**Background**

A builder of car-body welding lines needs robots that stand above the line and work down into the bodies, for spot welding and handling. Robots on the floor take up the aisle. The product is a six-axis industrial robot arm on its own column. The builder buys 200 a year under a yearly contract, and the car plants' own fitters look after them.

**Goals**

- Carry 165 kg, with its centre up to 200 mm ahead of the tool flange and 150 mm off the flange's axis.
- Bring the wrist centre 2,750 mm out from the swivel axis, and 1,200 mm below the robot's mounting face.
- Turn at 85 deg/s on the first three axes, 130 deg/s on roll and bend, and 190 deg/s at the flange.
- Swivel ±160°, bend ±110°, roll and turn the flange ±300°.
- Repeat a position within ±0.3 mm.
- Hold still when the power fails, and know its position after a weekend off.
- Let two fitters change any motor within two hours.

**Constraints**

- The robot's mounting face is 1,750 mm above the floor, level with the line's walkway. The column's foot stays within a 1,500 mm circle.
- The plant's crane lifts 2,000 kg.
- Tools fit ISO 9409-1-160-6-M10. The robot follows ISO 10218-1.
- The buyer's drive cabinet stands apart. It supplies 400 V for the motors, 24 V for brakes and 5 V for encoders, through two cables that arrive behind the robot's base.
- Three shifts, 5 to 40 °C, with weld spatter and dust.
- Price: at most €65,000 without the cabinet.

The maker is a mid-sized machine builder with machining, gear cutting, sheet-metal, welding, printing and paint shops. Foundries, forges, moulders, extruders, heat treaters and electronics firms supply it.

# The design

**Reaching out and down from a column**

1. *The shoulder stands ahead of the column.* I put it 650 mm forward and 650 mm above the mounting face, with a 1,150 mm lower arm and a 1,250 mm forearm whose axis runs 250 mm off the elbow. From elbow to wrist centre is √(1,250² + 250²) = 1,275 mm, so the reach is 650 + 1,150 + 1,275 = 3,075 mm. With the lower arm 45° below level and the wrist plumb under the elbow, the wrist centre hangs 813 + 1,275 − 650 = 1,438 mm below the face. With its shoulder over the swivel axis, the same arm would reach only 2,425 mm.

2. *The lower arm is carried from one side.* It stands beside the swivel's middle plane, and the elbow steps back so that the forearm lies in that plane. Even with the hand turned sideways, the payload's centre then passes at most 522 mm from the middle of the shoulder reducer's bearings and tilts them with 1,619 N × 0.522 m = 845 N m. The springs of decision 3 pull 158 mm to one side and tilt them far more, with up to 31 kN × 0.158 m = 4,900 N m. A fork would need a second bearing and a wider turret.

**Holding the arm up**

3. *Springs carry half the load.* The payload alone asks 1,619 N × 2.899 m = 4,690 N m at the shoulder. With the links I estimate 10,100 N m, twice what a 4,900 N m reducer is rated for. A counterweight 0.7 m behind the shoulder would need about 800 kg. Three nested springs in a swinging drum pull a 260 mm crank instead. With the arm level they give 25.1 kN × 0.254 m = 6,380 N m, which leaves about 3,720 N m. The hardest pose has the lower arm about 60° up and the forearm level. There the springs' lever has shrunk, and 16.3 kN × 0.153 m = 2,490 N m comes off an estimated 7,100, which leaves 4,610 N m. That sets their free lengths of 1,320, 1,410 and 1,200 mm: with each 100 mm shorter they would pull 3.6 kN less and leave up to 5,300 N m, more than the reducer's rating. The pull runs from about 15 kN with the arm upright to 31 kN with it lowest.

**A slim forearm**

4. *The wrist motors sit at the elbow.* Three motors weigh 40 kg. At the wrist they would add about 40 × 9.81 × 1.25 = 490 N m to a shoulder that has only 4,900 − 4,610 = 290 N m to spare, and their cables would have to pass the roll axis.

5. *Three concentric shafts run through one tube.* They are 50, 30 and 16 mm across. The forearm tube is 140 mm outside with an 11 mm wall. Where it begins, the payload bends it with 1,619 N × 1.30 m = 2,100 N m, or 16 MPa. Bevel gears take the middle and inner shafts round the bend axis. Roll therefore also turns bend and flange, and bend turns flange; the controller must correct for it.

**Six axes from two types of motor**

6. *The price rules out a different motor for each axis.* One type, of 35 N m, drives axes 1 to 3 and another, of 16 N m, drives axes 4 to 6. Cycloidal reducers carry each joint on their own angular-contact pair; only the bend has a further bearing, on its far side. Before losses the motors give 35 × 185 = 6,475 N m at the shoulder and elbow and 16 × 2.23 × 40 = 1,430 N m at the bend, so the reducers set the limit there.

| Axis | Needed | Rated / peak, N m |
|---|---|---|
| Swivel | no weight to lift; 11,000 N m on an estimated 4,100 kg m² gives 2.7 rad/s² | 4,400 / 11,000 |
| Shoulder | 3,720 N m with the arm level, about 4,610 with it 60° up | 4,900 / 12,250 |
| Elbow | 1,619 × 1.749 = 2,830 N m, about 4,100 with its own weight | 4,900 / 12,250 |
| Roll, bend | 1,619 × 0.474 = 770 N m, and some 50 for the hand | 1,030 / 2,400 |
| Flange | 1,619 × 0.15 = 243 N m | 490 / 1,200 |

**Cables through a turning base**

7. *The swivel reducer is hollow and its motor stands aside.* A pinion and centre gear join them, 197.5 mm apart. Six cables rise through a fixed sleeve with a 68 mm bore. Two go on in a 50 mm conduit that loops under the shoulder and climbs the lower arm to a junction box on the elbow. No cable passes the wrist, so roll and flange turn freely. A small board behind the base shares out the encoders' supply and holds their backup cell.

**Two lifts**

8. *Column and robot part at eight M20 bolts.* Together they weigh 2,950 kg, too much for the crane. The column is a 500 × 12 mm tube with four ribs between 1,300 mm plates. At rest the arm tips it with at most 10,100 + 685 kg × 9.81 × 0.65 m = 14,500 N m. That is 7 MPa in the tube alone, so stiffness decides its size.

**Making, at 200 a year**

- Base, turret, lower arm, drum, front plate and wrist body: ductile iron, sand cast. Elbow housing, forearm and yoke: A356, sand cast, because the axes behind must lift them. Patterns suit the price at this volume; permanent dies do not. The shapes need draft, openings for the cores and 4 mm of stock on most machined faces.
- Column: sawn pipe and plasma-cut S235 plate, welded.
- Gears and balancer pins: 16MnCr5, case-hardened, since teeth and needle rollers run on them. The gears are hobbed, or milled if bevel.
- Long shafts: drawn S355 tube and C45 bar, ground only at the ends.
- Plates and guards: laser-cut sheet, the guards bent. Stop blocks: plasma-cut S355.
- Springs: coiled from spring steel. Cable sleeve, drum cap and tool flange: turned from steel.
- Junction box: printed from PA12 powder, which needs no mould.
- Bought: motors with brakes and encoders, reducers, bearings, seals, connectors and conduit clamps.

**Assembly and service**

1. Join turret, swivel reducer, base and sleeve on the bench, and set them on the column.
2. Fit the swivel motor, the shoulder reducer and its motor, then hang the lower arm.
3. Close the balancer in a press. Hang it on its trunnions and pin its eye with the arm upright, where it pulls least.
4. Build the upper arm on the bench from elbow to tool flange, then bolt it on.
5. Fit the harness and guards, and fill with grease.

Motors come off from outside. The 70 mm swivel pinion passes an 80 mm bore, and the 56 mm wrist pinions pass 62 mm bores. The shoulder and elbow motors draw their shafts out of input gears that stay behind their seals. Every brake leaves with its motor, so the joint must be secured first. Shoulder and elbow need a bolt-on lock for this that holds 1.5 × 4,610, or about 6,900 N m, both ways at any angle, since the load is an estimate and the springs can also lift the arm; for the wrist motors the tool comes off first and the hand is strapped up.

**Check against the brief**

- Payload: not shown yet. The steady load on the shoulder is highest with the lower arm about 60° up and the forearm level, at 7,100 − 2,490 = 4,610 N m against 4,900 rated. That leaves only 6%, so the links are still to be weighed; if they come out too heavy, they must be lightened or the springs made longer. The other axes have the torque. The tilt on the shoulder reducer's bearings is still to be confirmed with its supplier, and so is the swivel's, up to 14,500 N m at rest.
- Reach 3,075 mm, depth 1,438 mm: met.
- Speeds 95, 150, 145 and 220 deg/s: met as top speeds; the shoulder motor turns at 95 / 6 × 185 = 2,930 of its 3,000 rpm. Lifting at full speed takes up to 4,610 × 1.66 = 7.7 kW from a 5.5 kW motor, so only in bursts.
- Travel: swivel ±180°, bend ±125°, roll and flange ±360°: met.
- Repeatability: to be tested.
- Power failure: position met, as the encoders draw 0.6 mA × 64 h = 38 mAh over a weekend, a few per cent of a small lithium cell. Holding still is to be tested: every motor has a brake, and the shoulder's must bear 4,610 / 185 = 25 N m.
- Motor change in two hours: missed at the shoulder and elbow. How their lock bolts on and holds at any angle still has to be worked out. For the other four motors it is to be tested.
- Mounting face 1,750 mm, foot 1,300 mm: met.
- Crane: met by estimate, with 1,450 kg of robot and 1,500 kg of column against 2,000 kg. The robot's lifting points, which ISO 10218-1 also asks for, aren't in the model yet; their places must suit its centre of gravity.
- Tool flange: met, with six M10 on a 160 mm circle, a 100 mm pilot and a 10 mm pin hole. Cabinet and cables: both connectors sit behind the base; whether one of them can carry the current of all six motors is to be tested.
- ISO 10218-1: missed. The swivel has no hard stop. The shoulder and elbow stops hold a stalled drive's 12,250 / 0.193 = 63 kN, which crushes their buffers, but a full-speed hit brings an estimated 3,000 J. Over a 12 mm buffer that is 250 kN, against 182 kN for three M12 screws in shear. The swivel needs a hard stop beyond ±160°, which ends its ±180° early and takes ½ × 4,100 × 1.66² = 5,600 J besides the drive's push. Shoulder and elbow need metal buffers that crush, as urethane can't take this: over 35 mm, with the drive still pushing at the stop's 193 mm radius, the force is 3,000 / 0.035 + 12,250 / 0.193 = 149 kN, at the cost of some travel. Two things still have to be worked out: a buffer that surely crushes between that force and the screws' 182 kN, which takes trials, and where base and turret can bear the swivel's stop.
- Three shifts, 5 to 40 °C, spatter and dust: lip seals and O-rings close the grease chambers; life to be tested, also of the springs and of the cables that twist in the swivel.
- Price: not costed; suppliers' quotes and shop hours must be added up against the €65,000 before release. Two motor types, sand castings, the plain welded column and the printed box serve it.

The model that follows still lacks the joint locks, the swivel's stop, the metal buffers and the lifting points. I won't release it without all four, because the arm could strike someone or the robot could fall.

design.py (build123d, millimetres) builds the pieces and their assembly, and ends with product, the parts list, where each made piece names the folder of its shop programs. Its other words: bodies: what moves as one, the first standing still; joins: how the copies of a body hold; joints: a tree, each at 0 in the pose drawn; loops: pins that close a linkage; couples: gears, screws, belts and cables; springs: their two ends; cables: drawn only; order: each copy with the way it comes from, and how far; show: about six seconds of the product at work; stands: false if it is held, hung or bolted down; mounted: what a wall, door or bench holds; yearly: how many are made in a year; spec: the ratings, loads, sizes and flows of such a product; drives: what moves each axis; tools: tool points with their payload. Part 1 of 4:

FILE: design.py
"""Six-axis shelf robot, 165 kg payload, on its column."""

import functools
import math
from bisect import bisect
from itertools import accumulate
from typing import NamedTuple

from build123d import *


# ------------------------------------------------------------------ kinds of feature

class Turned(NamedTuple):
    """A round piece about Z: its outside and its bore as (diameter, z) from the bottom up, and the chamfer on its edges."""
    outside: list
    inside: list = []
    edge: float = 0.5


class Seat(NamedTuple):
    """Round machined steps in a face: from the diameter 'start' outward, each (diameter, level); stock stands up to 'top'."""
    at: Plane
    top: float
    start: float
    steps: list


class Flat(NamedTuple):
    """A machined rectangle with R10 corners; stock stands up to 'top'."""
    at: Plane
    width: float
    height: float
    top: float


class Holes(NamedTuple):
    """Holes into a face: 'drill', 'ream' or 'tap'; with a spot face or counterbore (diameter, height above the face)."""
    at: Plane
    spots: list
    d: float
    depth: float
    kind: str = "drill"
    sunk: tuple = ()
    through: bool = False


class Keyway(NamedTuple):
    """A hub's keyway on +X: its width and how far it reaches from the axis."""
    width: float
    reach: float


class Teeth(NamedTuple):
    module: float
    count: int
    low: float = 0
    high: float = 0

    @property
    def tip(self):
        return self.module * (self.count + 2)


class Reducer(NamedTuple):
    """A cycloidal reducer. Z = 0 is the carrier's output face, and +Z runs toward the input."""
    carrier: float
    nose: float
    flange: float
    body: float
    nose_z: float
    flange_z: float
    seat_z: float
    length: float
    case_circle: float
    case_screw: int
    out_circle: float
    out_count: int
    out_screw: int
    pilot: float
    bore: float
    sealed: float  # what the O-ring in the output face goes round


class Motor(NamedTuple):
    """An AC servo motor. Z = 0 is the flange's face, and the shaft points along +Z."""
    square: float
    spigot: float
    circle: float
    screw: int
    flange: float
    shaft: float
    shaft_length: float
    key: Keyway
    length: float
    cap: float
    box: float
    ring: tuple


def steps(z, *stages):
    """The corners of a stepped profile from z up, each stage a (diameter, z at its end)."""
    ends = [z, *(end for _, end in stages)]
    return [point for (d, end), start in zip(stages, ends) for point in ((d, start), (d, end))]


def polar(radius, angle):
    return (radius * math.cos(math.radians(angle)), radius * math.sin(math.radians(angle)))


def circle(count, diameter, start=None):
    """A bolt circle that straddles the X axis, unless its first angle is given."""
    first = 180 / count if start is None else start
    return [polar(diameter / 2, first + 360 * k / count) for k in range(count)]


def grid(xs, ys):
    return [(x, y) for x in xs for y in ys]


def corners(x0, x1, y0, y1, r):
    """The four corner circles of a rounded rectangle."""
    return [(x0 + r, y0 + r, r), (x1 - r, y0 + r, r), (x1 - r, y1 - r, r), (x0 + r, y1 - r, r)]


def up(z, x=0, y=0):
    return Plane((x, y, z), (1, 0, 0), (0, 0, 1))


def down(z, x=0, y=0):
    return Plane((x, y, z), (1, 0, 0), (0, 0, -1))


def near(y, x=0, z=0):
    return Plane((x, y, z), (1, 0, 0), (0, -1, 0))


def far(y, x=0, z=0):
    return Plane((x, y, z), (1, 0, 0), (0, 1, 0))


def front(x, y=0, z=0):
    return Plane((x, y, z), (0, 1, 0), (1, 0, 0))


def rear(x, y=0, z=0):
    return Plane((x, y, z), (0, 1, 0), (-1, 0, 0))


def flipped(plane, along=0):
    """The face that lies against this one, so far along its normal."""
    return Plane(plane.origin + plane.z_dir * along, plane.x_dir, -plane.z_dir)


# ------------------------------------------------------------------ axes and pose

MOUNT_HEIGHT = 1750
SHOULDER_X, SHOULDER_Z = 650, 650
ARM_LENGTH = 1150
ELBOW_OFFSET = 250
FOREARM_LENGTH = 1250
HAND_LENGTH = 250
ARM_ANGLE, FOREARM_ANGLE, HAND_ANGLE = 33, -65.5, -90  # above level
ARM_LIMITS = (-45, 95)  # above level
ELBOW_RANGE = (-55, 170)  # from the pose
BEND_LIMIT = 125  # either side of straight

# ------------------------------------------------------------------ shop sizes and standard parts

STOCK = 4  # machining stock on castings
DRAFT = 1.5
LEAD_IN = 0.8
FLAT_CORNER = 10
BACK_FACE = 11.5  # what a side cutter takes off the back of a flange
PRESS, SLIP, BEARING_FIT = 0.02, 0.04, 0.01  # on and off a shaft's diameter; m5 in a small ball bearing
PILOT_PLAY, SEAT_PLAY = 0.1, 0.06  # off a milled spigot, and on the milled seat of a bought case
END_PLAY = 0.5
CORD, GLAND, GLAND_DEPTH = 2, 7, 1.55  # the O-ring round each spigot that holds grease, and its recess
TOOLING_HOLE = 9  # castings are clamped through these
PITCH = {3: 0.5, 4: 0.7, 6: 1, 8: 1.25, 10: 1.5, 12: 1.75, 16: 2, 20: 2.5}
CLEARANCE = {3: 3.4, 4: 4.5, 6: 6.6, 8: 9, 10: 11, 12: 13.5, 16: 17.5, 20: 22}
COUNTERBORE = {6: 11, 8: 15, 10: 18, 12: 20, 16: 26, 20: 34}
CAP_HEAD = {3: (5.5, 2.5), 4: (7, 3), 6: (10, 5), 8: (13, 6), 10: (16, 8), 12: (18, 10), 16: (24, 14), 20: (30, 17)}  # ISO 4762: head, key
KEY_WIDTH, KEY_LENGTH, KEY_SUNK, KEY_ROOM = 5, 16, 3, 2.3  # DIN 6885 A 5 x 5 x 16
DOWEL, DOWEL_LENGTH = 10, 20  # ISO 2338
PLUG_THREAD, PLUG_PITCH, PLUG_COLLAR, PLUG_LENGTH = 10, 1, 14, 8  # DIN 908 M10x1
BALL_BEARINGS = {"6001": (12, 28, 8, 17), "6002": (15, 32, 9, 20.4), "6202": (15, 35, 11, 21.4), "6005": (25, 47, 12, 32), "6909": (45, 68, 12, 52), "6812": (60, 78, 10, 66), "6820": (100, 125, 13, 108)}  # bore, outside, width, inner ring
NEEDLE_BORE, NEEDLE_OUTSIDE, NEEDLE_WIDTH = 50, 58, 25  # HK 5025
NEEDLE_SEAT = NEEDLE_OUTSIDE - 2 * PRESS  # N6
SLEEVE_SEAL, INPUT_SEAL, BEND_SEAL = (80, 100, 10), (50, 72, 8), (60, 75, 8)  # DIN 3760
BACKLASH = 0.15

# Reducers and motors
SWIVEL_RV = Reducer(310, 380, 450, 350, 8, 35, 80, 95, 410, 16, 256, 12, 16, 200, 130, 200)
MAIN_RV = Reducer(250, 284, 328, 284, 8, 45, 75, 125, 306, 12, 200, 12, 16, 150, 50, 150)
ROLL_RV = Reducer(156, 190, 232, 190, 6, 26, 51, 85, 210, 8, 128, 8, 10, 80, 60, 80)
WRIST_RV = Reducer(140, 166, 200, 166, 5, 25, 45, 72, 183, 8, 110, 6, 10, 80, 48, 124)
CASE_SCREWS = 12
SPIGOT, PILOT_DEPTH = 5, 6  # each link's spigot, and the carrier's recess for it
DOWEL_ANGLE = {SWIVEL_RV: 0, MAIN_RV: 0, ROLL_RV: 0, WRIST_RV: 15}
MAIN_MOTOR = Motor(180, 114.3, 200, 12, 20, 35, 79, Keyway(10, 20.8), 240, 110, 75, (125, 3))
WRIST_MOTOR = Motor(130, 110, 145, 8, 14, 24, 65, Keyway(8, 15.3), 190, 80, 20, (116, 2))
MOTOR_SPIGOT, MOTOR_CAP = 5, 60
POWER_PLUG, SIGNAL_PLUG = (35, 41, 21), (28, 34, -22)  # thread, body, place across the terminal box
PLUG_BODY, PLUG_ELBOW, PLUG_OUTLET, SOCKET_LENGTH, BOX_STATION = 46, 30, 44, 12, 40


def case_holes(rv, at, depth):
    return Holes(at, circle(CASE_SCREWS, rv.case_circle), rv.case_screw, depth, "tap")


def carrier_holes(rv, at, wall, sunk=0):
    """Screw holes through a link's wall, drilled from the side of the heads."""
    seat = (COUNTERBORE[rv.out_screw], sunk) if sunk else ()
    return Holes(flipped(at, -wall), circle(rv.out_count, rv.out_circle), CLEARANCE[rv.out_screw], wall + STOCK, sunk=seat, through=True)


def dowel_hole(rv, at):
    return Holes(at, [polar(rv.out_circle / 2, DOWEL_ANGLE[rv])], DOWEL, DOWEL_LENGTH / 2, "ream")


def motor_holes(motor, at, depth, turn=0):
    return Holes(at, circle(4, motor.circle, 45 + turn), motor.screw, depth, "tap")


def port(at, depth, sunk=0):
    """A grease port for a screw plug"""
    return Holes(at, [(0, 0)], PLUG_THREAD, depth, "port", (PLUG_COLLAR + 2, sunk) if sunk else (), True)


def gland(d, face=0):
    """The step of a seat in which the O-ring round a spigot lies."""
    return (d + GLAND, face - GLAND_DEPTH)


def case_seat(rv, floor, face=0):
    return [(rv.body + SEAT_PLAY, floor), gland(rv.body, face)]


def housing(bearing):
    """The N7 bore for a ball bearing."""
    return BALL_BEARINGS[bearing][1] - PRESS


def keyway(shaft):
    return Keyway(KEY_WIDTH, shaft / 2 + KEY_ROOM)


# ------------------------------------------------------------------ column

COLUMN_TUBE, COLUMN_WALL = 500, 12
COLUMN_PLATE, COLUMN_PLATE_THICK, COLUMN_OPENING = 1300, 25, 200
MOUNT_PLATE, MOUNT_THICK = 1270, 30
COLUMN_LENGTH = MOUNT_HEIGHT - MOUNT_THICK - 2 * COLUMN_PLATE_THICK
COLUMN_TURN = -22.5
RIB_WIDTH, RIB_THICK = 390, 20
GUSSET_HEIGHT, GUSSET_TOE = 470, 25
RIB_ANGLES = [COLUMN_TURN + 45 + 90 * k for k in range(4)]
GUSSET_ANGLES = [COLUMN_TURN - 22.5, COLUMN_TURN + 22.5]
COLUMN_BOLTS = [polar(600, COLUMN_TURN + 90 * k + side) for k in range(4) for side in (-33, 33)]
COLUMN_PLATE_HOLES = [Holes(up(COLUMN_PLATE_THICK), COLUMN_BOLTS, CLEARANCE[20], COLUMN_PLATE_THICK, through=True)]

# ------------------------------------------------------------------ base

FOOT_HALF, FOOT_LOW, FOOT_TOP = 360, 10, 40
FOOT_BOLT_FAR, FOOT_BOLT_NEAR = 320, 230
FOOT_BOLTS = [(sx * a, sy * b) for sx in (1, -1) for sy in (1, -1) for a, b in ((FOOT_BOLT_FAR, FOOT_BOLT_NEAR), (FOOT_BOLT_NEAR, FOOT_BOLT_FAR))]
LOCATING_PIN, LOCATING_LENGTH, LOCATING_DEPTH = 16, 160, 25
LOCATING_SPOTS = [(FOOT_BOLT_FAR + 8, FOOT_BOLT_FAR + 8), (-FOOT_BOLT_FAR - 8, -FOOT_BOLT_FAR - 8)]
BASE_TOP, BASE_ROOF = 250, 28
CONE_FOOT, CONE_TOP, BASE_WALL = 288, 220, 17
DUCT_END, DUCT_SIDE, DUCT_TOP, DUCT_FRONT = -606, 144, 264, -262
PANEL_Z, PANEL_HEIGHT, PANEL_WIDTH, PANEL_THICK = 135, 210, 256, 5
HATCH_X, HATCH_WIDTH, HATCH_THICK = -516, 144, 3
PANEL_SCREWS, HATCH_SCREWS = grid((-114, 114), (-92, 0, 92)), grid((-61, 61), (-92, 0, 92))
PANEL_AT, HATCH_AT = rear(DUCT_END, z=PANEL_Z), near(-DUCT_SIDE, HATCH_X, PANEL_Z)
CONNECTOR_SPOTS, CONNECTOR_BODY, CONNECTOR_FLANGE = [(-50, 0), (50, 0)], 52, 64  # MS3102, shell 36
CONNECTOR_SCREWS = grid((-24.6, 24.6), (-24.6, 24.6))
EARTH_STUD, EARTH_WIRE, EARTH_NUT, EARTH_LUG, EARTH_WASHER = (25, 55), 4.5, (10, 5.2), 1, (6.4, 11, 0.7)  # M6
EARTH_STACK = list(accumulate((0, EARTH_WASHER[2], EARTH_NUT[1], EARTH_LUG, EARTH_WASHER[2])))  # washer, nut, lug, washer, nut
BOARD_WIDTH, BOARD_HEIGHT, BOARD_THICK, STANDOFF = 80, 120, 1.6, 12
BOARD_SCREWS, BOARD_HOLE = grid((-35, 35), (-55, 55)), 3.2
HOLDER_PEGS, HOLDER_PEG = [(-26, -7.25), (-14, 39.25)], 2.64  # the cell holder's
BOARD_INLET, BOARD_OUTLETS = (-22, -38), [(22, 30), (22, 0), (22, -30)]
ZERO_BLOCK, ZERO_SCREWS = (76, 35, 25), [(-24, 0), (24, 0)]
ZERO_AT = near(-DUCT_SIDE + 4, -258, 220)
SWIVEL_AT = up(BASE_TOP)
SLEEVE_FLANGE, SLEEVE_BORE, SLEEVE_LENGTH = 112, 68, 210
SLEEVE_SCREWS = circle(4, 97)
POWER_LEAD, SIGNAL_LEAD, POWER_TRUNK, SIGNAL_TRUNK = 11, 7, 18, 12
SLEEVE_CABLES = [(8, -16, POWER_TRUNK), (-14, -17, SIGNAL_TRUNK), (-12, 16, POWER_LEAD), (-23, 0, SIGNAL_LEAD), (18, 10, POWER_LEAD), (5, 22, SIGNAL_LEAD)]
ROOF_AT = down(BASE_TOP - BASE_ROOF)
CABLE_SLEEVE = Turned(steps(-8, (SLEEVE_FLANGE, 0), (SLEEVE_SEAL[0] - PILOT_PLAY, SLEEVE_LENGTH)), steps(-8, (SLEEVE_BORE, SLEEVE_LENGTH)), 1.5)
SLEEVE_HOLES = [Holes(down(-8), SLEEVE_SCREWS, CLEARANCE[6], 8, through=True)]
BASE_FACES = [Flat(PANEL_AT, 330, 320, 10), Flat(HATCH_AT, HATCH_WIDTH + 24, PANEL_HEIGHT + 12, 10), Flat(ZERO_AT, 96, 46, 10)]  # as the cores leave them
BASE_CUTS = dict(
    pads=[Flat(down(0, sx * 275, sy * 275), 190, 190, STOCK) for sx in (1, -1) for sy in (1, -1)],
    roof=Seat(ROOF_AT, STOCK, 70, [(SLEEVE_SEAL[0], -BASE_ROOF - SPIGOT - STOCK), gland(SLEEVE_SEAL[0]), (292, 0)]),
    top=Seat(SWIVEL_AT, SPIGOT + STOCK, 70, [(SWIVEL_RV.pilot - PILOT_PLAY, SPIGOT), (2 * CONE_TOP + 10, 0)]),
    carrier_screws=carrier_holes(SWIVEL_RV, SWIVEL_AT, BASE_ROOF),
    dowel=dowel_hole(SWIVEL_RV, SWIVEL_AT),
    sleeve_screws=Holes(ROOF_AT, SLEEVE_SCREWS, 6, 15, "tap"),
    foot_bolts=Holes(up(FOOT_TOP - 2), FOOT_BOLTS, CLEARANCE[20], FOOT_TOP - 2, sunk=(COUNTERBORE[20], 3), through=True),
    pins=Holes(up(FOOT_TOP), LOCATING_SPOTS, LOCATING_PIN, FOOT_TOP, "ream", through=True),
    panel_screws=Holes(PANEL_AT, PANEL_SCREWS, 6, 14, "tap"),
    hatch_screws=Holes(HATCH_AT, HATCH_SCREWS, 6, 15, "tap"),
    zero_screws=Holes(ZERO_AT, ZERO_SCREWS, 8, 14, "tap"))
MOUNT_HOLES = [Holes(up(0), COLUMN_BOLTS + FOOT_BOLTS, 20, MOUNT_THICK, "tap", through=True),
               Holes(up(0), LOCATING_SPOTS, LOCATING_PIN, MOUNT_THICK, "ream", through=True)]
PANEL_HOLES = [Holes(up(PANEL_THICK), [(x + dx, y + dy) for x, y in CONNECTOR_SPOTS for dx, dy in CONNECTOR_SCREWS], 4, PANEL_THICK, "tap", through=True)]
ZERO_HOLES = [Holes(up(ZERO_BLOCK[2] - 9), ZERO_SCREWS, CLEARANCE[8], ZERO_BLOCK[2] - 9, sunk=(COUNTERBORE[8], 9), through=True),
              Holes(up(ZERO_BLOCK[2]), [(0, 0)], 16, 15, "ream")]  # takes the swivel's mastering gauge

# ------------------------------------------------------------------ turret

TURRET_SEAT = BASE_TOP + SWIVEL_RV.seat_z
DECK, DECK_RADIUS, DECK_UNDER, SKIRT_LOW = 425, 290, 392, 356
PARTING = DECK - STOCK
SWIVEL_GEAR, SWIVEL_PINION = Teeth(2.5, 132, 0, 25), Teeth(2.5, 26, 42, 71)
SWIVEL_MOTOR_Y = SWIVEL_GEAR.module * (SWIVEL_GEAR.count + SWIVEL_PINION.count) / 2
SWIVEL_GEAR_Z, GEAR_ROOF = 356, 386
SWIVEL_GEAR_SCREWS = circle(6, 148)
SWIVEL_MOTOR_AT = up(DECK, 0, SWIVEL_MOTOR_Y)
CENTRE_GEAR = Turned(steps(-4, (110 - SLIP, 0), (SWIVEL_GEAR.tip, SWIVEL_GEAR.high), (106, GEAR_ROOF - SWIVEL_GEAR_Z), (100 + PRESS, GEAR_ROOF - SWIVEL_GEAR_Z + 13)), steps(-4, (86, GEAR_ROOF - SWIVEL_GEAR_Z + 13)))
CENTRE_GEAR_HOLES = [Holes(up(16), SWIVEL_GEAR_SCREWS, CLEARANCE[8], 16, sunk=(COUNTERBORE[8], 9), through=True),
                     Holes(up(SWIVEL_GEAR.high), circle(6, 240, 0), 50, SWIVEL_GEAR.high, through=True)]
SWIVEL_PINION_BLANK = Turned(steps(10, (54, SWIVEL_PINION.low), (SWIVEL_PINION.tip, SWIVEL_PINION.high)), steps(10, (MAIN_MOTOR.shaft, SWIVEL_PINION.high)))
DRUM_Y, TRUNNION_X, TRUNNION_Z = -110, -345, 752  # so that the drum clears the harness when the arm stands upright
CHEEK_INSIDE, CHEEK_OUTSIDE, CHEEK_FACE = 224, 284, 273  # from the drum's middle
CHEEK_TOP = (TRUNNION_X, TRUNNION_Z, 90)
NEAR_CHEEK = [(-424, 420, 18), (54, 420, 18), CHEEK_TOP]
FAR_CHEEK = [(-424, 420, 18), (-161, 420, 18), CHEEK_TOP]  # it ends short of the swivel motor's pad, which the spindle must reach
TRAY = [(-424, -380, 22), (62, -372, 30), (150, -190, 80), (0, 152, 30), (-424, 160, 22)]
KEEL = [(400, (-400, 70, -396, -340, 16)), (358, (-90, 0, -392, -344, 16))]  # under the near cheek: height and outline
TRUNNION_SEAT, TRUNNION_CAP = 62, 130
TRUNNION_SCREWS = circle(4, 98)
TRUNNION_FACES = [near(DRUM_Y - CHEEK_FACE, TRUNNION_X, TRUNNION_Z), far(DRUM_Y + CHEEK_FACE, TRUNNION_X, TRUNNION_Z)]
SHOULDER_Y, SHOULDER_MID, SHOULDER_MOTOR_Y, SHOULDER_RING = -20, 118, 185, 228
SHOULDER_OUTLINE = [(140, 400, 38), (365, 392, 36), (SHOULDER_X, SHOULDER_Z, SHOULDER_RING)]
SHOULDER_AT = far(SHOULDER_Y, SHOULDER_X, SHOULDER_Z)
SHOULDER_SEAT = flipped(SHOULDER_AT, MAIN_RV.seat_z)
SHOULDER_MOTOR_AT = far(SHOULDER_MOTOR_Y, SHOULDER_X, SHOULDER_Z)
SHOULDER_PORT = (SHOULDER_X, SHOULDER_Z + 118)
POCKET = MAIN_RV.length - MAIN_RV.seat_z + 3
MAIN_SEAT_STEPS = [(62, -POCKET - 16), (INPUT_SEAL[1], -POCKET - INPUT_SEAL[2]), *case_seat(MAIN_RV, -POCKET)]
STOP_RADIUS, STOP_WIDTH, STOP_THICK, STOP_SPAN = 193, 42, 25, 40  # the hard stops' blocks
BUFFER, BUFFER_HEIGHT, BUFFER_STUD = 20, 12, 10
STOP_LEAD = 38  # degrees from a lug at the end of the range to its block, middle to middle: the lug meets the buffer 2 degrees further on
SHOULDER_STOPS = [ARM_LIMITS[0] - STOP_LEAD, ARM_LIMITS[1] + STOP_LEAD]
STOP_ENDS = [Plane((*polar(STOP_RADIUS, side * STOP_SPAN / 2), STOP_THICK / 2), (0, 0, 1), (*polar(1, side * (90 + STOP_SPAN / 2)), 0)) for side in (1, -1)]


def stop_screws(*angles):
    return [polar(STOP_RADIUS, angle + a) for angle in angles for a in (-12, 0, 12)]


def stop_lug(angle):
    return [(*polar(STOP_RADIUS, angle + a), STOP_WIDTH / 2) for a in (-6, 6)]


STOP_HOLES = [Holes(up(STOP_THICK), stop_screws(0), CLEARANCE[12], STOP_THICK, through=True), *(Holes(end, [(0, 0)], 6, BUFFER_STUD + 3, "tap") for end in STOP_ENDS)]
CONDUIT, CLAMP_LENGTH, CLAMP_WIDTH, CLAMP_HEIGHT, CLAMP_COVER = 50, 45, 90, 64, 5
CLAMP_PINCH, LEAD_PINCH = 1, 0.4  # a clamp's bore is so much under what it grips
LEAD_CLAMP, LEAD_CLAMP_SCREW, LEAD_WAYS = (14, 44, 20), (0, -13), {POWER_LEAD: 13, SIGNAL_LEAD: 1}
LEAD_CLAMPS_AT = [up(PARTING, -133, 205).rotated((0, 0, -90)), far(SHOULDER_MOTOR_Y + STOCK, 350, 570)]
CLAMP_SCREWS = [(0, -34), (0, 34)]
DECK_CLAMP_AT = up(DECK, 125, -270).rotated((0, 0, -95))
TURRET_CUTS = dict(
    seat=Seat(down(TURRET_SEAT), STOCK, 70, [(84, TURRET_SEAT - DECK + 9), (116, TURRET_SEAT - GEAR_ROOF - 16), (housing("6820"), TURRET_SEAT - GEAR_ROOF - 13), *case_seat(SWIVEL_RV, TURRET_SEAT - GEAR_ROOF), (SWIVEL_RV.flange + 16, 0)]),
    seal=Seat(up(DECK), STOCK, 70, [(SLEEVE_SEAL[1], -SLEEVE_SEAL[2]), (150, 0)]),
    motor_pad=Flat(SWIVEL_MOTOR_AT, 210, 210, STOCK),
    motor_bore=Seat(SWIVEL_MOTOR_AT, 0, 76, [(MAIN_MOTOR.spigot, -8), (124, 0)]),
    clamp_pad=Flat(DECK_CLAMP_AT, 70, 115, STOCK),
    shoulder=Seat(SHOULDER_SEAT, STOCK, 50, [*MAIN_SEAT_STEPS, (2 * SHOULDER_RING + 6, 0)]),
    shoulder_motor=Seat(SHOULDER_MOTOR_AT, STOCK, 98, [(MAIN_MOTOR.spigot, -8), (270, 0)]),
    trunnions=[Seat(at, CHEEK_OUTSIDE - CHEEK_FACE, 0, [(TRUNNION_SEAT, CHEEK_INSIDE - CHEEK_FACE - 1), (TRUNNION_CAP + 4, 0)]) for at in TRUNNION_FACES],
    case_screws=case_holes(SWIVEL_RV, down(TURRET_SEAT), 29),
    motor_screws=motor_holes(MAIN_MOTOR, SWIVEL_MOTOR_AT, 23),
    clamp_screws=Holes(DECK_CLAMP_AT, CLAMP_SCREWS, 8, 18, "tap"),
    shoulder_screws=case_holes(MAIN_RV, SHOULDER_SEAT, 24),
    stop_screws=Holes(SHOULDER_SEAT, stop_screws(*SHOULDER_STOPS), 12, 30, "tap", through=True),
    lead_screws=[Holes(at, [LEAD_CLAMP_SCREW], 6, 14, "tap") for at in LEAD_CLAMPS_AT],
    shoulder_motor_screws=motor_holes(MAIN_MOTOR, SHOULDER_MOTOR_AT, 24)._replace(through=True),
    trunnion_screws=[Holes(at, TRUNNION_SCREWS, 8, 21, "tap") for at in TRUNNION_FACES],
    swivel_port=[port(up(PARTING - 1, x, y), PARTING - GEAR_ROOF, 2) for x, y in ((-110, -90), (-130, 20))],
    shoulder_port=port(far(SHOULDER_MOTOR_Y, *SHOULDER_PORT), SHOULDER_MOTOR_Y - SHOULDER_Y - MAIN_RV.length - 2),
    tooling=Holes(up(PARTING), grid((-400, -340), (-290, -180, -70, 60)), TOOLING_HOLE, 26, through=True),
    cheek_tooling=Holes(TRUNNION_FACES[0].offset(CHEEK_OUTSIDE - CHEEK_FACE), [*grid((225, 275, 325), (-290,)), (225, -220)], TOOLING_HOLE, 63, through=True))

# ------------------------------------------------------------------ lower arm

ELBOW_Y = -250
ARM_PARTING = 268
ARM_WALL = 14
# along the arm, its lower and upper edge, its far and near face, fullness
ARM_ROWS = [(x, low, high, -back, -face, (6, 6), ARM_PARTING) for x, low, high, back, face in [
    (-186, -206, 190, -24, -296), (60, -222, 190, -24, -300), (170, -224, 160, -26, -306), (300, -204, 122, -40, -316), (450, -164, 110, -75, -328),
    (600, -134, 108, -118, -337), (750, -126, 110, -156, -342), (860, -126, 118, -186, -344), (960, -128, 134, -214, -345), (1060, -152, 156, -238, -346), (1316, -166, 166, -244, -346)]]
ARM_ENDS = dict(start=(186, "z"), end=(166, "z"))
HUB_WALL = 32
SHOULDER_DISH, ELBOW_DISH = (172, 140), (146, 124)  # radius at the mouth and at the floor
ROOT_SLOPE = [(-230, -72), (-150, -92), (-50, -156), (60, -246), (200, -326)]  # the near face falls away toward the balancer
DISH_RIBS, DISH_BOSS = 6, 22
ELBOW_LUGS = [180 + side * (180 - (ELBOW_RANGE[1] - ELBOW_RANGE[0]) / 2 - STOP_LEAD) for side in (1, -1)]  # both meet one block
CRANK_RADIUS, CRANK_ANGLE = 260, 87
CRANK = polar(CRANK_RADIUS, CRANK_ANGLE)
EAR_OUTLINE = [(0, 150, 40), (190, 90, 50), (84, 222, 64), (*CRANK, 60)]
EAR_NEAR, EAR_GAP, EAR_FAR = -182, 31, -48  # faces, and half the gap about the rod
CRANK_SEAT, CRANK_CAP = 56, 104
CRANK_SCREWS = circle(4, 82)
CRANK_AT = near(EAR_NEAR, *CRANK)
CRANK_DEPTH, CRANK_HOLE = 122, 46  # the pin is driven out through the hole behind it
CORE_WINDOWS, CORE_WINDOW = (400, 770), 80
ARM_HUBS = [far(SHOULDER_Y), far(ELBOW_Y, ARM_LENGTH)]
PAD_Y, CONDUIT_SIDE = -353, -30
ARM_CLAMPS_AT = [near(PAD_Y, 255, CONDUIT_SIDE), near(PAD_Y, 920, 0)]
ARM_GUARD_AT = near(PAD_Y, 612, CONDUIT_SIDE - 8)
GUARD_THICK, GUARD_INSIDE, GUARD_HEIGHT, GUARD_WIDTH, GUARD_BEND = 2, 62, 60, 110, 3
ARM_GUARD, ELBOW_GUARD = 180, 100


def guard_screws(length):
    return grid((15 - length / 2, length / 2 - 15), (9 - GUARD_WIDTH / 2, GUARD_WIDTH / 2 - 9))


ARM_CUTS = dict(
    shoulder=Seat(ARM_HUBS[0], SPIGOT + STOCK, 0, [(MAIN_RV.pilot - PILOT_PLAY, SPIGOT), (290, 0)]),
    elbow=Seat(ARM_HUBS[1], SPIGOT + STOCK, 0, [(MAIN_RV.pilot - PILOT_PLAY, SPIGOT), (292, 0)]),
    crank_hole=Holes(CRANK_AT, [(0, 0)], CRANK_HOLE, EAR_FAR - EAR_NEAR, through=True),
    crank=Seat(CRANK_AT, STOCK, 0, [(NEEDLE_BORE, -CRANK_DEPTH - 1), (CRANK_SEAT, EAR_NEAR - DRUM_Y + EAR_GAP - 1), (CRANK_CAP + 4, 0)]),
    clamp_pads=[Flat(at, 80, 120, STOCK) for at in ARM_CLAMPS_AT],
    guard_pad=Flat(ARM_GUARD_AT, ARM_GUARD + 30, GUARD_WIDTH + 30, STOCK),
    carrier_screws=[carrier_holes(MAIN_RV, at, HUB_WALL, 3) for at in ARM_HUBS],
    dowels=[dowel_hole(MAIN_RV, at) for at in ARM_HUBS],
    crank_screws=Holes(CRANK_AT, CRANK_SCREWS, 8, 21, "tap"),
    clamp_screws=[Holes(at, CLAMP_SCREWS, 8, 15, "tap") for at in ARM_CLAMPS_AT],
    guard_screws=Holes(ARM_GUARD_AT, guard_screws(ARM_GUARD), 6, 16, "tap"),
    ports=[port(flipped(at, -wall), wall + SPIGOT, 3) for at, wall in zip(ARM_HUBS, (HUB_WALL, HUB_WALL + DISH_BOSS - 2))])

# ------------------------------------------------------------------ balancer

EYE_X, EYE_Z = (a + b for a, b in zip((SHOULDER_X - TRUNNION_X, SHOULDER_Z - TRUNNION_Z), polar(CRANK_RADIUS, ARM_ANGLE + CRANK_ANGLE)))
EYE_DISTANCE, DRUM_TILT = math.hypot(EYE_X, EYE_Z), math.degrees(math.atan2(EYE_Z, EYE_X))
DRUM_RADIUS, DRUM_WALL, DRUM_REAR, DRUM_FRONT, DRUM_BOSS = 202, 9, -374, 584, 221
DRUM_PILOT = 392
DRUM_EARS = [polar(220, a) for a in (52, 128, 232, 308)]
DRUM_OUTLINE = [round_part for ear in DRUM_EARS for round_part in ((0, 0, DRUM_RADIUS + 5), (*ear, 19))]
DRUM_CAP_SCREWS = circle(6, 136)
DRUM_CUTS = dict(
    mouth=Seat(front(DRUM_FRONT), STOCK, 378, [(DRUM_PILOT, -10), (490, 0)]),
    tail=Seat(rear(DRUM_REAR), STOCK, 96, [(110, -28), (196, 0)]),
    trunnions=[Seat(at, STOCK, 0, [(NEEDLE_SEAT, -NEEDLE_WIDTH), (124, 0)]) for at in (near(-DRUM_BOSS), far(DRUM_BOSS))],
    plate_screws=Holes(front(DRUM_FRONT), DRUM_EARS, 16, 38, "tap", through=True),
    cap_screws=Holes(rear(DRUM_REAR), DRUM_CAP_SCREWS, 8, 24, "tap", through=True))
SPRINGS = dict(Outer=(28, 354, 11, 1320), Middle=(22, 288, 13.5, 1410), Inner=(20, 234, 15, 1200))  # wire, outside, working coils, free length
SPRING_STEP = 8
SPRING_LEVELS = {name: k * SPRING_STEP for k, name in enumerate(SPRINGS)}
SPRING_GUIDES = [(outside - 2 * wire - 6, SPRING_LEVELS[name] + SPRING_STEP) for name, (wire, outside, _, _) in SPRINGS.items()]  # diameter, height
GUIDES_HEIGHT = SPRING_GUIDES[-1][1]
PLATE_THICK, PLATE_HUB, PLATE_SPIGOT = 26, 38, 6
ROD_BUSH_SEAT = 62
FRONT_PLATE_CUTS = dict(
    inside=Seat(down(0), PLATE_SPIGOT + GUIDES_HEIGHT + STOCK, 50, [*((d, PLATE_SPIGOT + z) for d, z in SPRING_GUIDES[::-1]), (DRUM_PILOT - 2 * PILOT_PLAY, PLATE_SPIGOT), (490, 0)]),
    bore=Seat(up(20), STOCK, 50, [(ROD_BUSH_SEAT, -52), (110, 0)]),
    screws=Holes(up(PLATE_THICK - 1), DRUM_EARS, CLEARANCE[16], PLATE_THICK - 1, sunk=(COUNTERBORE[16], 2), through=True))
SEAT_FACE, SEAT_RIM = -1070, 14  # from the eye
ROD, ROD_WALL, ROD_START, ROD_END = 50, 10, SEAT_FACE + 12, -75
ROD_GROUND = ROD - 0.2
ROD_BUSH = Turned(steps(-42, (ROD_BUSH_SEAT + 4 * PRESS, 0), (76, 6)), steps(-42, (ROD, 6)), 1)
SPRING_SEAT = Turned(steps(-SEAT_RIM, (342, 0), *SPRING_GUIDES), steps(-SEAT_RIM, (28, ROD_START - SEAT_FACE), (ROD, GUIDES_HEIGHT)), 1)
GUIDE, GUIDE_LENGTH, GUIDE_BUSH = 25, 660, (25, 28, 25)
DRUM_CAP = Turned(steps(-23, (110 - 3 * SLIP, 0), (160, 12), (60, 20)), steps(-23, (GUIDE - 2 * PRESS, 20)), 1)
DRUM_CAP_HOLES = [Holes(up(12), DRUM_CAP_SCREWS, CLEARANCE[8], 12, through=True)]
EYE_BALL, EYE_WIDTH, EYE_SHANK, EYE_PIN, EYE_PIN_AT = 50, 54, 70, 12, -110
ROD_EYE = Turned([*steps(ROD_END - EYE_SHANK, (ROD - 2 * ROD_WALL - 0.3, ROD_END), (ROD, -43.3)), (2 * EYE_BALL, 0, EYE_BALL), (0, EYE_BALL, EYE_BALL)], edge=1)
EYE_CUTS = dict(
    near=Seat(Plane.YZ.offset(EYE_WIDTH / 2), EYE_BALL - EYE_WIDTH / 2, 0, [(NEEDLE_SEAT, -EYE_WIDTH - 1), (90, 0)]),
    far=Seat(flipped(Plane.YZ, -EYE_WIDTH / 2), EYE_BALL - EYE_WIDTH / 2, 0, [(90, 0)]),
    pin=Holes(Plane.YZ.offset(15), [(0, EYE_PIN_AT)], EYE_PIN, 30, "ream", through=True))
ROD_HOLES = [Holes(Plane.YZ.offset(ROD / 2), [(0, EYE_PIN_AT)], EYE_PIN, ROD, "ream", through=True)]
CAP_THICK = 16
TRUNNION_PIN = Turned(steps(DRUM_BOSS - CHEEK_FACE - NEEDLE_WIDTH + 1, (NEEDLE_BORE - SLIP, DRUM_BOSS - CHEEK_FACE + END_PLAY), (TRUNNION_SEAT - SLIP, 0), (TRUNNION_CAP, CAP_THICK)), edge=1.5)
CRANK_PIN = Turned(steps(-CRANK_DEPTH, (NEEDLE_BORE - SLIP, EAR_NEAR - DRUM_Y + EYE_WIDTH / 2 + END_PLAY), (CRANK_SEAT - SLIP, 0), (CRANK_CAP, CAP_THICK)), edge=1.2)
TRUNNION_PIN_HOLES, CRANK_PIN_HOLES = ([Holes(up(CAP_THICK - 9), spots, CLEARANCE[8], CAP_THICK - 9, sunk=(COUNTERBORE[8], 9), through=True)] for spots in (TRUNNION_SCREWS, CRANK_SCREWS))

# ------------------------------------------------------------------ elbow housing and wrist gearing

ELBOW_AT = far(ELBOW_Y)
ELBOW_SEAT = flipped(ELBOW_AT, MAIN_RV.seat_z)
ELBOW_FACE = ELBOW_Y + MAIN_RV.seat_z
ELBOW_MOTOR_Y, ELBOW_MOTOR_TURN = 170, 41
ELBOW_MOTOR_AT = far(ELBOW_MOTOR_Y)
BARREL_OUTLINE = [(0, 0, 188), (152, -50, 78), (178, 130, 78)]
BARREL_WALL, BARREL_TOP, ELBOW_RING, WEB_INSIDE = 13, 100, 170, -163
MOTOR_FACE, MOTOR_WALL, CASE_FACE, CASE_BORE = 150, 20, 262, 232
# along the forearm, half height, far and near side, fullness
GEAR_CASE_ROWS = [(x, ELBOW_OFFSET - half, ELBOW_OFFSET + half, -back, face, n, 0) for x, half, back, face, n in [
    (MOTOR_FACE - STOCK, 151, 152, 160, 4), (184, 151, 152, 160, 4), (200, 144, 145, 150, 3), (218, 134, 134, 134, 2.1), (238, 143, 143, 143, 2), (CASE_FACE + STOCK, 143, 143, 143, 2)]]
ARM_BACK = 180 + ARM_ANGLE - FOREARM_ANGLE  # where the lower arm lies, seen from the housing
ELBOW_STOP = ARM_BACK - sum(ELBOW_RANGE) / 2 - 180
WEB_OUTLINE = [(0, 0, ELBOW_RING), (205, 150, 45), (205, 295, 40), (45, 245, 25)]
WRIST_GEAR, WRIST_PINION = Teeth(2, 58), Teeth(2, 26)
GEAR_CENTRES = WRIST_GEAR.module * (WRIST_GEAR.count + WRIST_PINION.count) / 2
MOTOR_ANGLES = dict(roll=180, bend=54, flange=-54)  # round the forearm's axis, from the far side
GEAR_PLANES, GEAR_WIDTH = dict(flange=23, bend=42, roll=61), 16  # from the motors' face
WRIST_MOTORS_AT = {axis: rear(MOTOR_FACE, polar(GEAR_CENTRES, angle)[0], ELBOW_OFFSET + polar(GEAR_CENTRES, angle)[1]) for axis, angle in MOTOR_ANGLES.items()}
CASE_AT, CASE_PILOT = front(CASE_FACE, z=ELBOW_OFFSET), 240
FOREARM_SCREWS = circle(12, 262)
HARNESS_SCREWS = [(185, 205), (215, 250), (185, 295)]
HARNESS_OUTLINE, HARNESS_THICK = [(185, 205, 18), (372, 248, 12), (372, 382, 12), (84, 382, 12), (84, 294, 12)], 8
ELBOW_GUARD_AT, JUNCTION_AT = (126, 338), (346, 315)
JUNCTION_SIZE, JUNCTION_WALL = (70, 150, 74), 4
JUNCTION_SCREWS, JUNCTION_SEAT, LIMITER = grid((22,), (-60, 60)), 9, 8
CABLE_PORTS, CABLE_PORT = [(-118, -55), (-118, 20), (-118, 95)], 58  # in the barrel's top
LEAD_PORT, LEAD_HOLE, LEAD_OFFSETS = (165, -40), 25, {POWER_LEAD: -4, SIGNAL_LEAD: 6.5}  # the elbow motor's leads
STUB_PIN, STUB_LENGTH, STUB_DEPTH = 12, 28, 17  # carries the flange gear
ELBOW_CUTS = dict(
    seat=Seat(ELBOW_SEAT, STOCK, 50, [*MAIN_SEAT_STEPS, (2 * STOP_RADIUS + STOP_WIDTH + 16, 0)]),
    lobe=Flat(near(ELBOW_FACE, 180, 40), 180, 360, STOCK),
    motor=Seat(ELBOW_MOTOR_AT, STOCK, 98, [(MAIN_MOTOR.spigot, -44), (256, 0)]),
    case=Seat(CASE_AT, STOCK, CASE_BORE - 4, [(CASE_PILOT, -10), gland(CASE_PILOT), (294, 0)]),
    motor_pads=[Flat(at, 131, 131, STOCK) for at in WRIST_MOTORS_AT.values()],
    motor_bores=[Seat(at, 0, 0, [(62, -MOTOR_WALL - 1), (WRIST_MOTOR.spigot, -MOTOR_SPIGOT - 1), (116, 0)]) for at in WRIST_MOTORS_AT.values()],
    case_screws=case_holes(MAIN_RV, ELBOW_SEAT, 26),
    stop_screws=Holes(ELBOW_SEAT, stop_screws(ELBOW_STOP), 12, 24, "tap"),
    harness_screws=Holes(near(ELBOW_FACE), HARNESS_SCREWS, 8, 23, "tap"),
    motor_screws=motor_holes(MAIN_MOTOR, ELBOW_MOTOR_AT, 24, ELBOW_MOTOR_TURN),
    forearm_screws=Holes(CASE_AT, FOREARM_SCREWS, 10, 23, "tap"),
    wrist_motor_screws=[motor_holes(WRIST_MOTOR, at, MOTOR_WALL + 3) for at in WRIST_MOTORS_AT.values()],
    stub=Holes(front(MOTOR_FACE + MOTOR_WALL, z=ELBOW_OFFSET), [(0, 0)], STUB_PIN, STUB_DEPTH, "ream"),
    leads=Holes(far(ELBOW_MOTOR_Y - STOCK, *LEAD_PORT), [(0, 0)], LEAD_HOLE, BARREL_WALL + 4, through=True),
    elbow_port=port(rear(-182, -128), 45, 5),
    case_port=port(far(132, 218, ELBOW_OFFSET), 18, 6),
    tooling=Holes(near(ELBOW_FACE), [(45, 245), (90, 245), (130, 245), (130, 280)], TOOLING_HOLE, WEB_INSIDE - ELBOW_FACE, through=True))
HARNESS_HOLES = [Holes(up(HARNESS_THICK), [(ELBOW_GUARD_AT[0] + x, ELBOW_GUARD_AT[1] + y) for x, y in guard_screws(ELBOW_GUARD)] + [(JUNCTION_AT[0] + x, JUNCTION_AT[1] + y) for x, y in JUNCTION_SCREWS], 6, HARNESS_THICK, "tap", through=True)]

# The three shafts, their gears and their pinions
INNER_SHAFT, MIDDLE_SHAFT, OUTER_SHAFT = (16, 0, 15), (30, 20, 29), (50, 40, 49)  # stock, bore, ground ends
GEAR_TEETH = {axis: WRIST_GEAR._replace(low=z, high=z + GEAR_WIDTH) for axis, z in GEAR_PLANES.items()}
PINION_TEETH = {axis: WRIST_PINION._replace(low=z - 1, high=z + GEAR_WIDTH + 1) for axis, z in GEAR_PLANES.items()}
PINIONS = {axis: Turned(steps(8, (40, t.low), (t.tip, t.high)), steps(8, (WRIST_MOTOR.shaft, t.high))) for axis, t in PINION_TEETH.items()}
GEARS = dict(
    flange=Turned(steps(GEAR_PLANES["flange"], (WRIST_GEAR.tip, GEAR_TEETH["flange"].high), (30, GEAR_PLANES["bend"]), (25 + BEARING_FIT, 54)), steps(GEAR_PLANES["flange"], (housing("6001"), 31), (23, 32), (INNER_SHAFT[2], 54))),
    bend=Turned(steps(GEAR_PLANES["bend"], (WRIST_GEAR.tip, GEAR_TEETH["bend"].high), (44, 84)), steps(GEAR_PLANES["bend"], (housing("6005"), 54), (41, 56), (MIDDLE_SHAFT[2], 84))),
    roll=Turned(steps(GEAR_PLANES["roll"], (WRIST_GEAR.tip, GEAR_TEETH["roll"].high), (65, 112), (60 + PRESS, 122)), steps(GEAR_PLANES["roll"], (OUTER_SHAFT[2], 122))))

# ------------------------------------------------------------------ forearm

ROLL_FACE = 1036
COLLAR_FACE = ROLL_FACE - ROLL_RV.seat_z
TUBE_RADIUS, TUBE_WALL, COLLAR_RADIUS, FOREARM_FLANGE = 70, 11, 118, 22
LUG_STATIONS, LUG_HEIGHT, LUG_WIDTH, LUG_THICK = (472, 676), 74, 116, 24
FOREARM_CUTS = dict(
    spigot=Seat(down(CASE_FACE), 8 + STOCK, 200, [(CASE_PILOT - 3 * SLIP, 8), (294, 0)]),
    bearing=Seat(down(CASE_FACE), 6, 60, [(72, -15), (housing("6812"), -10), (96, 2)]),
    collar=Seat(up(COLLAR_FACE), STOCK, 176, [*case_seat(ROLL_RV, -38), (244, 0)]),
    back=Seat(up(CASE_FACE + FOREARM_FLANGE), BACK_FACE, 242, [(294, 0)]),
    flange_screws=Holes(up(CASE_FACE + FOREARM_FLANGE), FOREARM_SCREWS, CLEARANCE[10], FOREARM_FLANGE + STOCK, through=True),
    case_screws=case_holes(ROLL_RV, up(COLLAR_FACE), 18),
    lug_holes=[Holes(at, [(-44, 0), (44, 0)], 8, 12, "tap") for z in LUG_STATIONS for at in (near(-LUG_HEIGHT, z=z), far(LUG_HEIGHT, z=z))],
    port=port(front(COLLAR_RADIUS - 3, 0, 934), 28, 4),
    tooling=Holes(down(CASE_FACE - 2), circle(6, 110), TOOLING_HOLE - 2, 17, through=True))  # they also pass the grease

# ------------------------------------------------------------------ wrist

NECK_START, NECK_RADIUS, NECK_FLANGE, NECK_FLANGE_RADIUS = ROLL_FACE - FOREARM_LENGTH, 48, 16, 81
BARREL_RADIUS, BEND_Y, BARREL_FAR, BARREL_FRONT = 72, -62, 58, 58
ROLL_AT, BEND_AT = rear(NECK_START), near(BEND_Y)
END_CAP = (72, 9)  # sealing cap
LARGE_BEVEL, SMALL_BEVEL = Teeth(2.5, 25, 24, 70), Teeth(2.5, 16, 14.5, 34)  # mitre gears: front face and hub end behind the apex
BEVEL_ADDENDUM, BEVEL_DEDENDUM = 2, 2.6
BEVEL_BEARINGS, INNER_BEARING = (38, 50), 35  # behind the apex
SLEEVE_SEAT = 56
JOURNAL, HUB_BORE = INNER_SHAFT[2] + BEARING_FIT, INNER_SHAFT[2] - PRESS  # one journal carries bearings and gears
WRIST_BODY_CUTS = dict(
    flange=Seat(ROLL_AT, SPIGOT + STOCK, 40, [(ROLL_RV.pilot - PILOT_PLAY, SPIGOT), (172, 0)]),
    nose=Seat(front(BARREL_FRONT), BARREL_RADIUS - BARREL_FRONT + 1, 54, [(housing("6909"), -BARREL_FRONT - BEVEL_BEARINGS[1] - 12), (END_CAP[0], -END_CAP[1]), (104, 0)]),
    bend=Seat(BEND_AT, SPIGOT + STOCK, 56, [(70, -42), (WRIST_RV.pilot - PILOT_PLAY, SPIGOT), (152, 0)]),
    far=Seat(far(BARREL_FAR), STOCK, 44, [(SLEEVE_SEAT, -34), (152, 0)]),
    back=Seat(flipped(ROLL_AT, -NECK_FLANGE), BACK_FACE, 108, [(172, 0)]),
    roll_screws=carrier_holes(ROLL_RV, ROLL_AT, NECK_FLANGE),
    bend_screws=Holes(BEND_AT, circle(WRIST_RV.out_count, WRIST_RV.out_circle), WRIST_RV.out_screw, 18, "tap"),
    dowels=[dowel_hole(ROLL_RV, ROLL_AT), dowel_hole(WRIST_RV, BEND_AT)])


def bevel_blank(teeth, hub, bore):
    """Back cone, tip cone and front face of a mitre gear whose apex is the origin."""
    pitch, tip = teeth.module * teeth.count / 2, BEVEL_ADDENDUM / math.sqrt(2)
    return Turned([*hub, (2 * pitch - 6, -pitch - 3), (2 * (pitch + tip), tip - pitch), (2 * teeth.low * (pitch + tip) / (pitch - tip), -teeth.low)], bore, 0.4)


LARGE_BEVEL_BLANK = bevel_blank(LARGE_BEVEL, steps(-LARGE_BEVEL.high, (45 + PRESS, -BEVEL_BEARINGS[0]), (51, -34.25)), steps(-LARGE_BEVEL.high, (MIDDLE_SHAFT[2], -INNER_BEARING - 11), (housing("6202"), -LARGE_BEVEL.low)))
SMALL_BEVEL_BLANK = bevel_blank(SMALL_BEVEL, steps(-SMALL_BEVEL.high, (26, -23)), steps(-SMALL_BEVEL.high, (HUB_BORE, -SMALL_BEVEL.low)))
SIDE_GEAR = Teeth(2, 52, 0, GEAR_WIDTH)
SIDE_Y, SIDE_GEAR_X = SIDE_GEAR.module * SIDE_GEAR.count, 126
SIDE_GEAR_BLANK = Turned(steps(0, (SIDE_GEAR.tip, GEAR_WIDTH)), steps(0, (HUB_BORE, GEAR_WIDTH)))
BEVEL_KEY, SHAFT_TIP = 24.5, 14
CROSS_BEARINGS, SIDE_BEARINGS = (36, 59), (44, 107)
CROSS_SHAFT = Turned(steps(SHAFT_TIP, (JOURNAL, SIDE_Y - SHAFT_TIP)), edge=0.4)
SIDE_SHAFT = Turned(steps(SHAFT_TIP, (JOURNAL, SIDE_BEARINGS[0] + 9), (20, SIDE_BEARINGS[1]), (JOURNAL, SIDE_GEAR_X + GEAR_WIDTH + 3)))
CROSS_KEYS, SIDE_KEYS = (BEVEL_KEY, SIDE_Y - BEVEL_KEY), (BEVEL_KEY, SIDE_GEAR_X + GEAR_WIDTH / 2)
SUPPORT_Y, BLOCK_FLOOR = 70, 82
CROSS_SLEEVE = Turned(steps(CROSS_BEARINGS[0], (SLEEVE_SEAT + 2 * PRESS, BARREL_FAR), (60, SUPPORT_Y + 10)), steps(CROSS_BEARINGS[0], (housing("6002"), CROSS_BEARINGS[0] + 9), (26, CROSS_BEARINGS[1]), (housing("6002"), SUPPORT_Y + 10)), 0.8)
BLOCK_LENGTH, BLOCK_WIDTH, BLOCK_HEIGHT = SIDE_BEARINGS[1] + 9 - SIDE_BEARINGS[0], 64, 2 * (SIDE_Y - BLOCK_FLOOR)
BLOCK_X = SIDE_BEARINGS[0] + BLOCK_LENGTH / 2
BLOCK_SCREWS = grid((-20, 20), (-24, 24))
BLOCK_CUTS = dict(
    bevel_end=Seat(rear(-BLOCK_LENGTH / 2, 0, BLOCK_HEIGHT / 2), 0, 0, [(25, -BLOCK_LENGTH / 2 - 1), (housing("6002"), -9), (38, 0)]),
    gear_end=Seat(front(BLOCK_LENGTH / 2, 0, BLOCK_HEIGHT / 2), 0, 0, [(25, -BLOCK_LENGTH / 2 - 1), (housing("6002"), -9), (38, 0)]),
    screws=Holes(up(BLOCK_HEIGHT), BLOCK_SCREWS, CLEARANCE[6], BLOCK_HEIGHT, through=True))
# From the motors' face: the start, the end, the ground length at each end with the allowance on its diameter, and the keys
SHAFTS = dict(
    flange=(INNER_SHAFT, 32, FOREARM_LENGTH - MOTOR_FACE - SHAFT_TIP, ((26, -SLIP), (34, BEARING_FIT)), (43, FOREARM_LENGTH - MOTOR_FACE - BEVEL_KEY)),
    bend=(MIDDLE_SHAFT, 58, FOREARM_LENGTH - MOTOR_FACE - 47, ((28, -SLIP), (24, 2 * PRESS)), (70, FOREARM_LENGTH - MOTOR_FACE - 59)),
    roll=(OUTER_SHAFT, 90, ROLL_FACE - ROLL_RV.length - MOTOR_FACE, ((34, 2 * PRESS), (32, -SLIP)), (102, ROLL_FACE - ROLL_RV.length - MOTOR_FACE - 15)))

YOKE_RING, YOKE_NEAR, YOKE_INSIDE, YOKE_FAR = 125, -112, (-70, 61), 162
FLANGE_THICK, FLANGE_DIAMETER = 28, 200
HAND_RADIUS = 110
FLANGE_AT = rear(HAND_LENGTH - FLANGE_THICK)
HAND_FACE = HAND_LENGTH - FLANGE_THICK - WRIST_RV.seat_z
BEND_SEAT = BEND_Y - WRIST_RV.flange_z
COVER_PILOT, COVER_SCREWS = 208, circle(12, 229, 0)
GEAR_POCKET, POCKET_WALL = [(0, 0, 46), (130, -42, 20), (130, 42, 20)], 15
SIDE_COVER_SCREWS, SIDE_COVER_THICK = [(-53, 0), (0, -53), (0, 53), (70, -62), (70, 62), (135, -69), (135, 69), (157, 0)], 4
YOKE_CUTS = dict(
    ring=Seat(near(YOKE_NEAR), STOCK, 150, [*case_seat(WRIST_RV, YOKE_NEAR - YOKE_INSIDE[0] - 1, YOKE_NEAR - BEND_SEAT), (COVER_PILOT, YOKE_NEAR - BEND_SEAT), gland(COVER_PILOT), (258, 0)]),
    hand=Seat(front(HAND_FACE), STOCK, 110, [*case_seat(WRIST_RV, -29), (228, 0)]),
    rim=Flat(far(YOKE_FAR, 52), 240, 170, STOCK),
    floor=Flat(far(BLOCK_FLOOR, BLOCK_X), BLOCK_LENGTH + 14, BLOCK_WIDTH + 14, 3),
    support=Seat(far(BLOCK_FLOOR), 3, 60, [(BEND_SEAL[1], YOKE_INSIDE[1] - BLOCK_FLOOR - 1), (housing("6812"), SUPPORT_Y - BLOCK_FLOOR), (86, 0)]),
    bend_screws=case_holes(WRIST_RV, near(BEND_SEAT), YOKE_INSIDE[0] - BEND_SEAT)._replace(through=True),
    cover_screws=Holes(near(YOKE_NEAR), COVER_SCREWS, 6, 14, "tap"),
    hand_screws=case_holes(WRIST_RV, front(HAND_FACE), 18),
    block_screws=Holes(far(BLOCK_FLOOR, BLOCK_X), BLOCK_SCREWS, 6, 14, "tap"),
    side_screws=Holes(far(YOKE_FAR), SIDE_COVER_SCREWS, 6, 15, "tap"))
BEND_COVER = Turned([*steps(-4.5, (COVER_PILOT - PILOT_PLAY, 0), (2 * YOKE_RING, 12)), (210, 12), (204, 30), (192, 36)], steps(-4.5, (199, 5), (172, 25), (0, 36)), 1)
BEND_COVER_HOLES = [Holes(up(6), COVER_SCREWS, CLEARANCE[6], 6, sunk=(COUNTERBORE[6], 6), through=True), port(up(36), 11)]
SIDE_COVER_HOLES = [port(up(SIDE_COVER_THICK, 70), SIDE_COVER_THICK)]
# ISO 9409-1-160-6-M10
TOOL_CIRCLE, TOOL_PILOT, TOOL_RECESS = 160, 100, 8
FLANGE_WEB = 9  # under the screws, whose heads lie below the recess
TOOL_FLANGE = Turned(steps(-SPIGOT, (WRIST_RV.pilot - SLIP, 0), (FLANGE_DIAMETER, FLANGE_THICK)), steps(-SPIGOT, (0, FLANGE_THICK - TOOL_RECESS), (TOOL_PILOT, FLANGE_THICK)), 1)
FLANGE_SCREWS = circle(WRIST_RV.out_count, WRIST_RV.out_circle, 0)

TOOL_FLANGE_HOLES = [Holes(up(FLANGE_WEB), FLANGE_SCREWS, CLEARANCE[10], FLANGE_WEB, sunk=(COUNTERBORE[10], FLANGE_THICK - FLANGE_WEB), through=True),
                     Holes(up(FLANGE_THICK), circle(6, TOOL_CIRCLE), 10, 16, "tap"),
                     Holes(up(FLANGE_THICK), [(TOOL_CIRCLE / 2, 0)], 10, 12, "ream"),
                     dowel_hole(WRIST_RV, down(0))]


# ------------------------------------------------------------------ lofted bodies

def section(x, y0, y1, z0, z1, n, mid, slope, side):
    """The outline across X at x: y0 to y1 wide at height mid, z0 to z1 high. n: 2 an ellipse, 3 full, 6 nearly square; (above, below) if they differ. Both halves lean in from mid by slope, the draft."""
    y, half, edges = (y0 + y1) / 2, (y1 - y0) / 2, []
    for high, power in zip((z1 - mid, z0 - mid), n if isinstance(n, tuple) else (n, n)):
        if abs(high) < 1e-6:
            edges.append(Edge.make_line((x, y1, mid), (x, y0, mid)))
            continue
        lean = min(slope * abs(high), 0.6 * half)
        turns = [k * math.pi / 400 for k in range(401)]
        rise = [abs(math.sin(t)) ** (2 / power) if 0 < k < 400 else 0 for k, t in enumerate(turns)]
        fine = [Vector(x, y + (half - lean * r) * math.copysign(abs(math.cos(t)) ** (2 / power), math.cos(t)), mid + high * r) for t, r in zip(turns, rise)]
        run = [0, *accumulate((b - a).length for a, b in zip(fine, fine[1:]))]
        spots = [(bisect(run, s := run[-1] * k / 12) - 1, s) for k in range(1, 12)]
        points = [fine[0], *(fine[i] + (fine[i + 1] - fine[i]) * ((s - run[i]) / (run[i + 1] - run[i])) for i, s in spots), fine[-1]]
        ways = [Vector(0, -lean, way * high).normalized() * (run[-1] / 12) for way in (1, -1)]
        edges.append(Edge.make_spline(points, ways, parameters=list(range(13)), scale=False))
    return Wire([edges[side < 0], Edge.make_line((x, y0, mid), (x, y1, mid))] if side else edges)


def rounded(s, depth, how):
    """Rows that close the end s over depth: a "dome", a barrel about "y" or "z" (which narrows at its tip, for draft), or "flat" with an edge of that radius."""
    x, y0, y1, z0, z1, n, mid = s
    y, out = (y0 + y1) / 2, []
    for f in (0.12, 0.2, 0.3, 0.4, 0.5, 0.6, 0.7, 0.8, 0.87, 0.93, 0.97, 0.99, 1):
        fy, fz = {"dome": (f, f), "y": (1, f), "z": (f, 1 - (1 - f) ** 4 * 1.3), "flat": (1, 1)}[how]
        edge = abs(depth) * (1 - f) * (how == "flat")
        out.append((x + depth * (1 - math.sqrt(1 - f * f)), y + (y0 - y) * fy + edge, y + (y1 - y) * fy - edge, mid + (z0 - mid) * fz + edge, mid + (z1 - mid) * fz - edge, n, mid))
    return out


def even(rows):
    """Rows at even steps, on curves that pass through the given ones and never overshoot them: a loft through uneven sections bulges."""
    flat = [(*r[:5], *(r[5] if isinstance(r[5], tuple) else (r[5], r[5])), r[6]) for r in rows]
    steps = [math.hypot(b[0] - a[0], max(abs(v - u) for u, v in zip(a[1:5], b[1:5]))) for a, b in zip(flat, flat[1:])]
    rates = [[(v - u) / h for u, v in zip(a, b)] for a, b, h in zip(flat, flat[1:], steps)]
    slopes = [rates[0], *([2 * p * q / (p + q) if p * q > 0 else 0 for p, q in zip(a, b)] for a, b in zip(rates, rates[1:])), rates[-1]]
    out, count = [], min(max(round(sum(steps) / 15), 20), 40)
    for i in range(count):
        s, k = i * sum(steps) / (count - 1), 0
        while k < len(steps) - 1 and s > steps[k]:
            s, k = s - steps[k], k + 1
        t, h = s / steps[k], steps[k]
        r = [(1 + 2 * t) * (1 - t) ** 2 * a + t * (1 - t) ** 2 * h * p + t * t * (3 - 2 * t) * b + t * t * (t - 1) * h * q for a, b, p, q in zip(flat[k], flat[k + 1], slopes[k], slopes[k + 1])]
        out.append((*r[:5], (r[5], r[6]), r[7]))
    return out
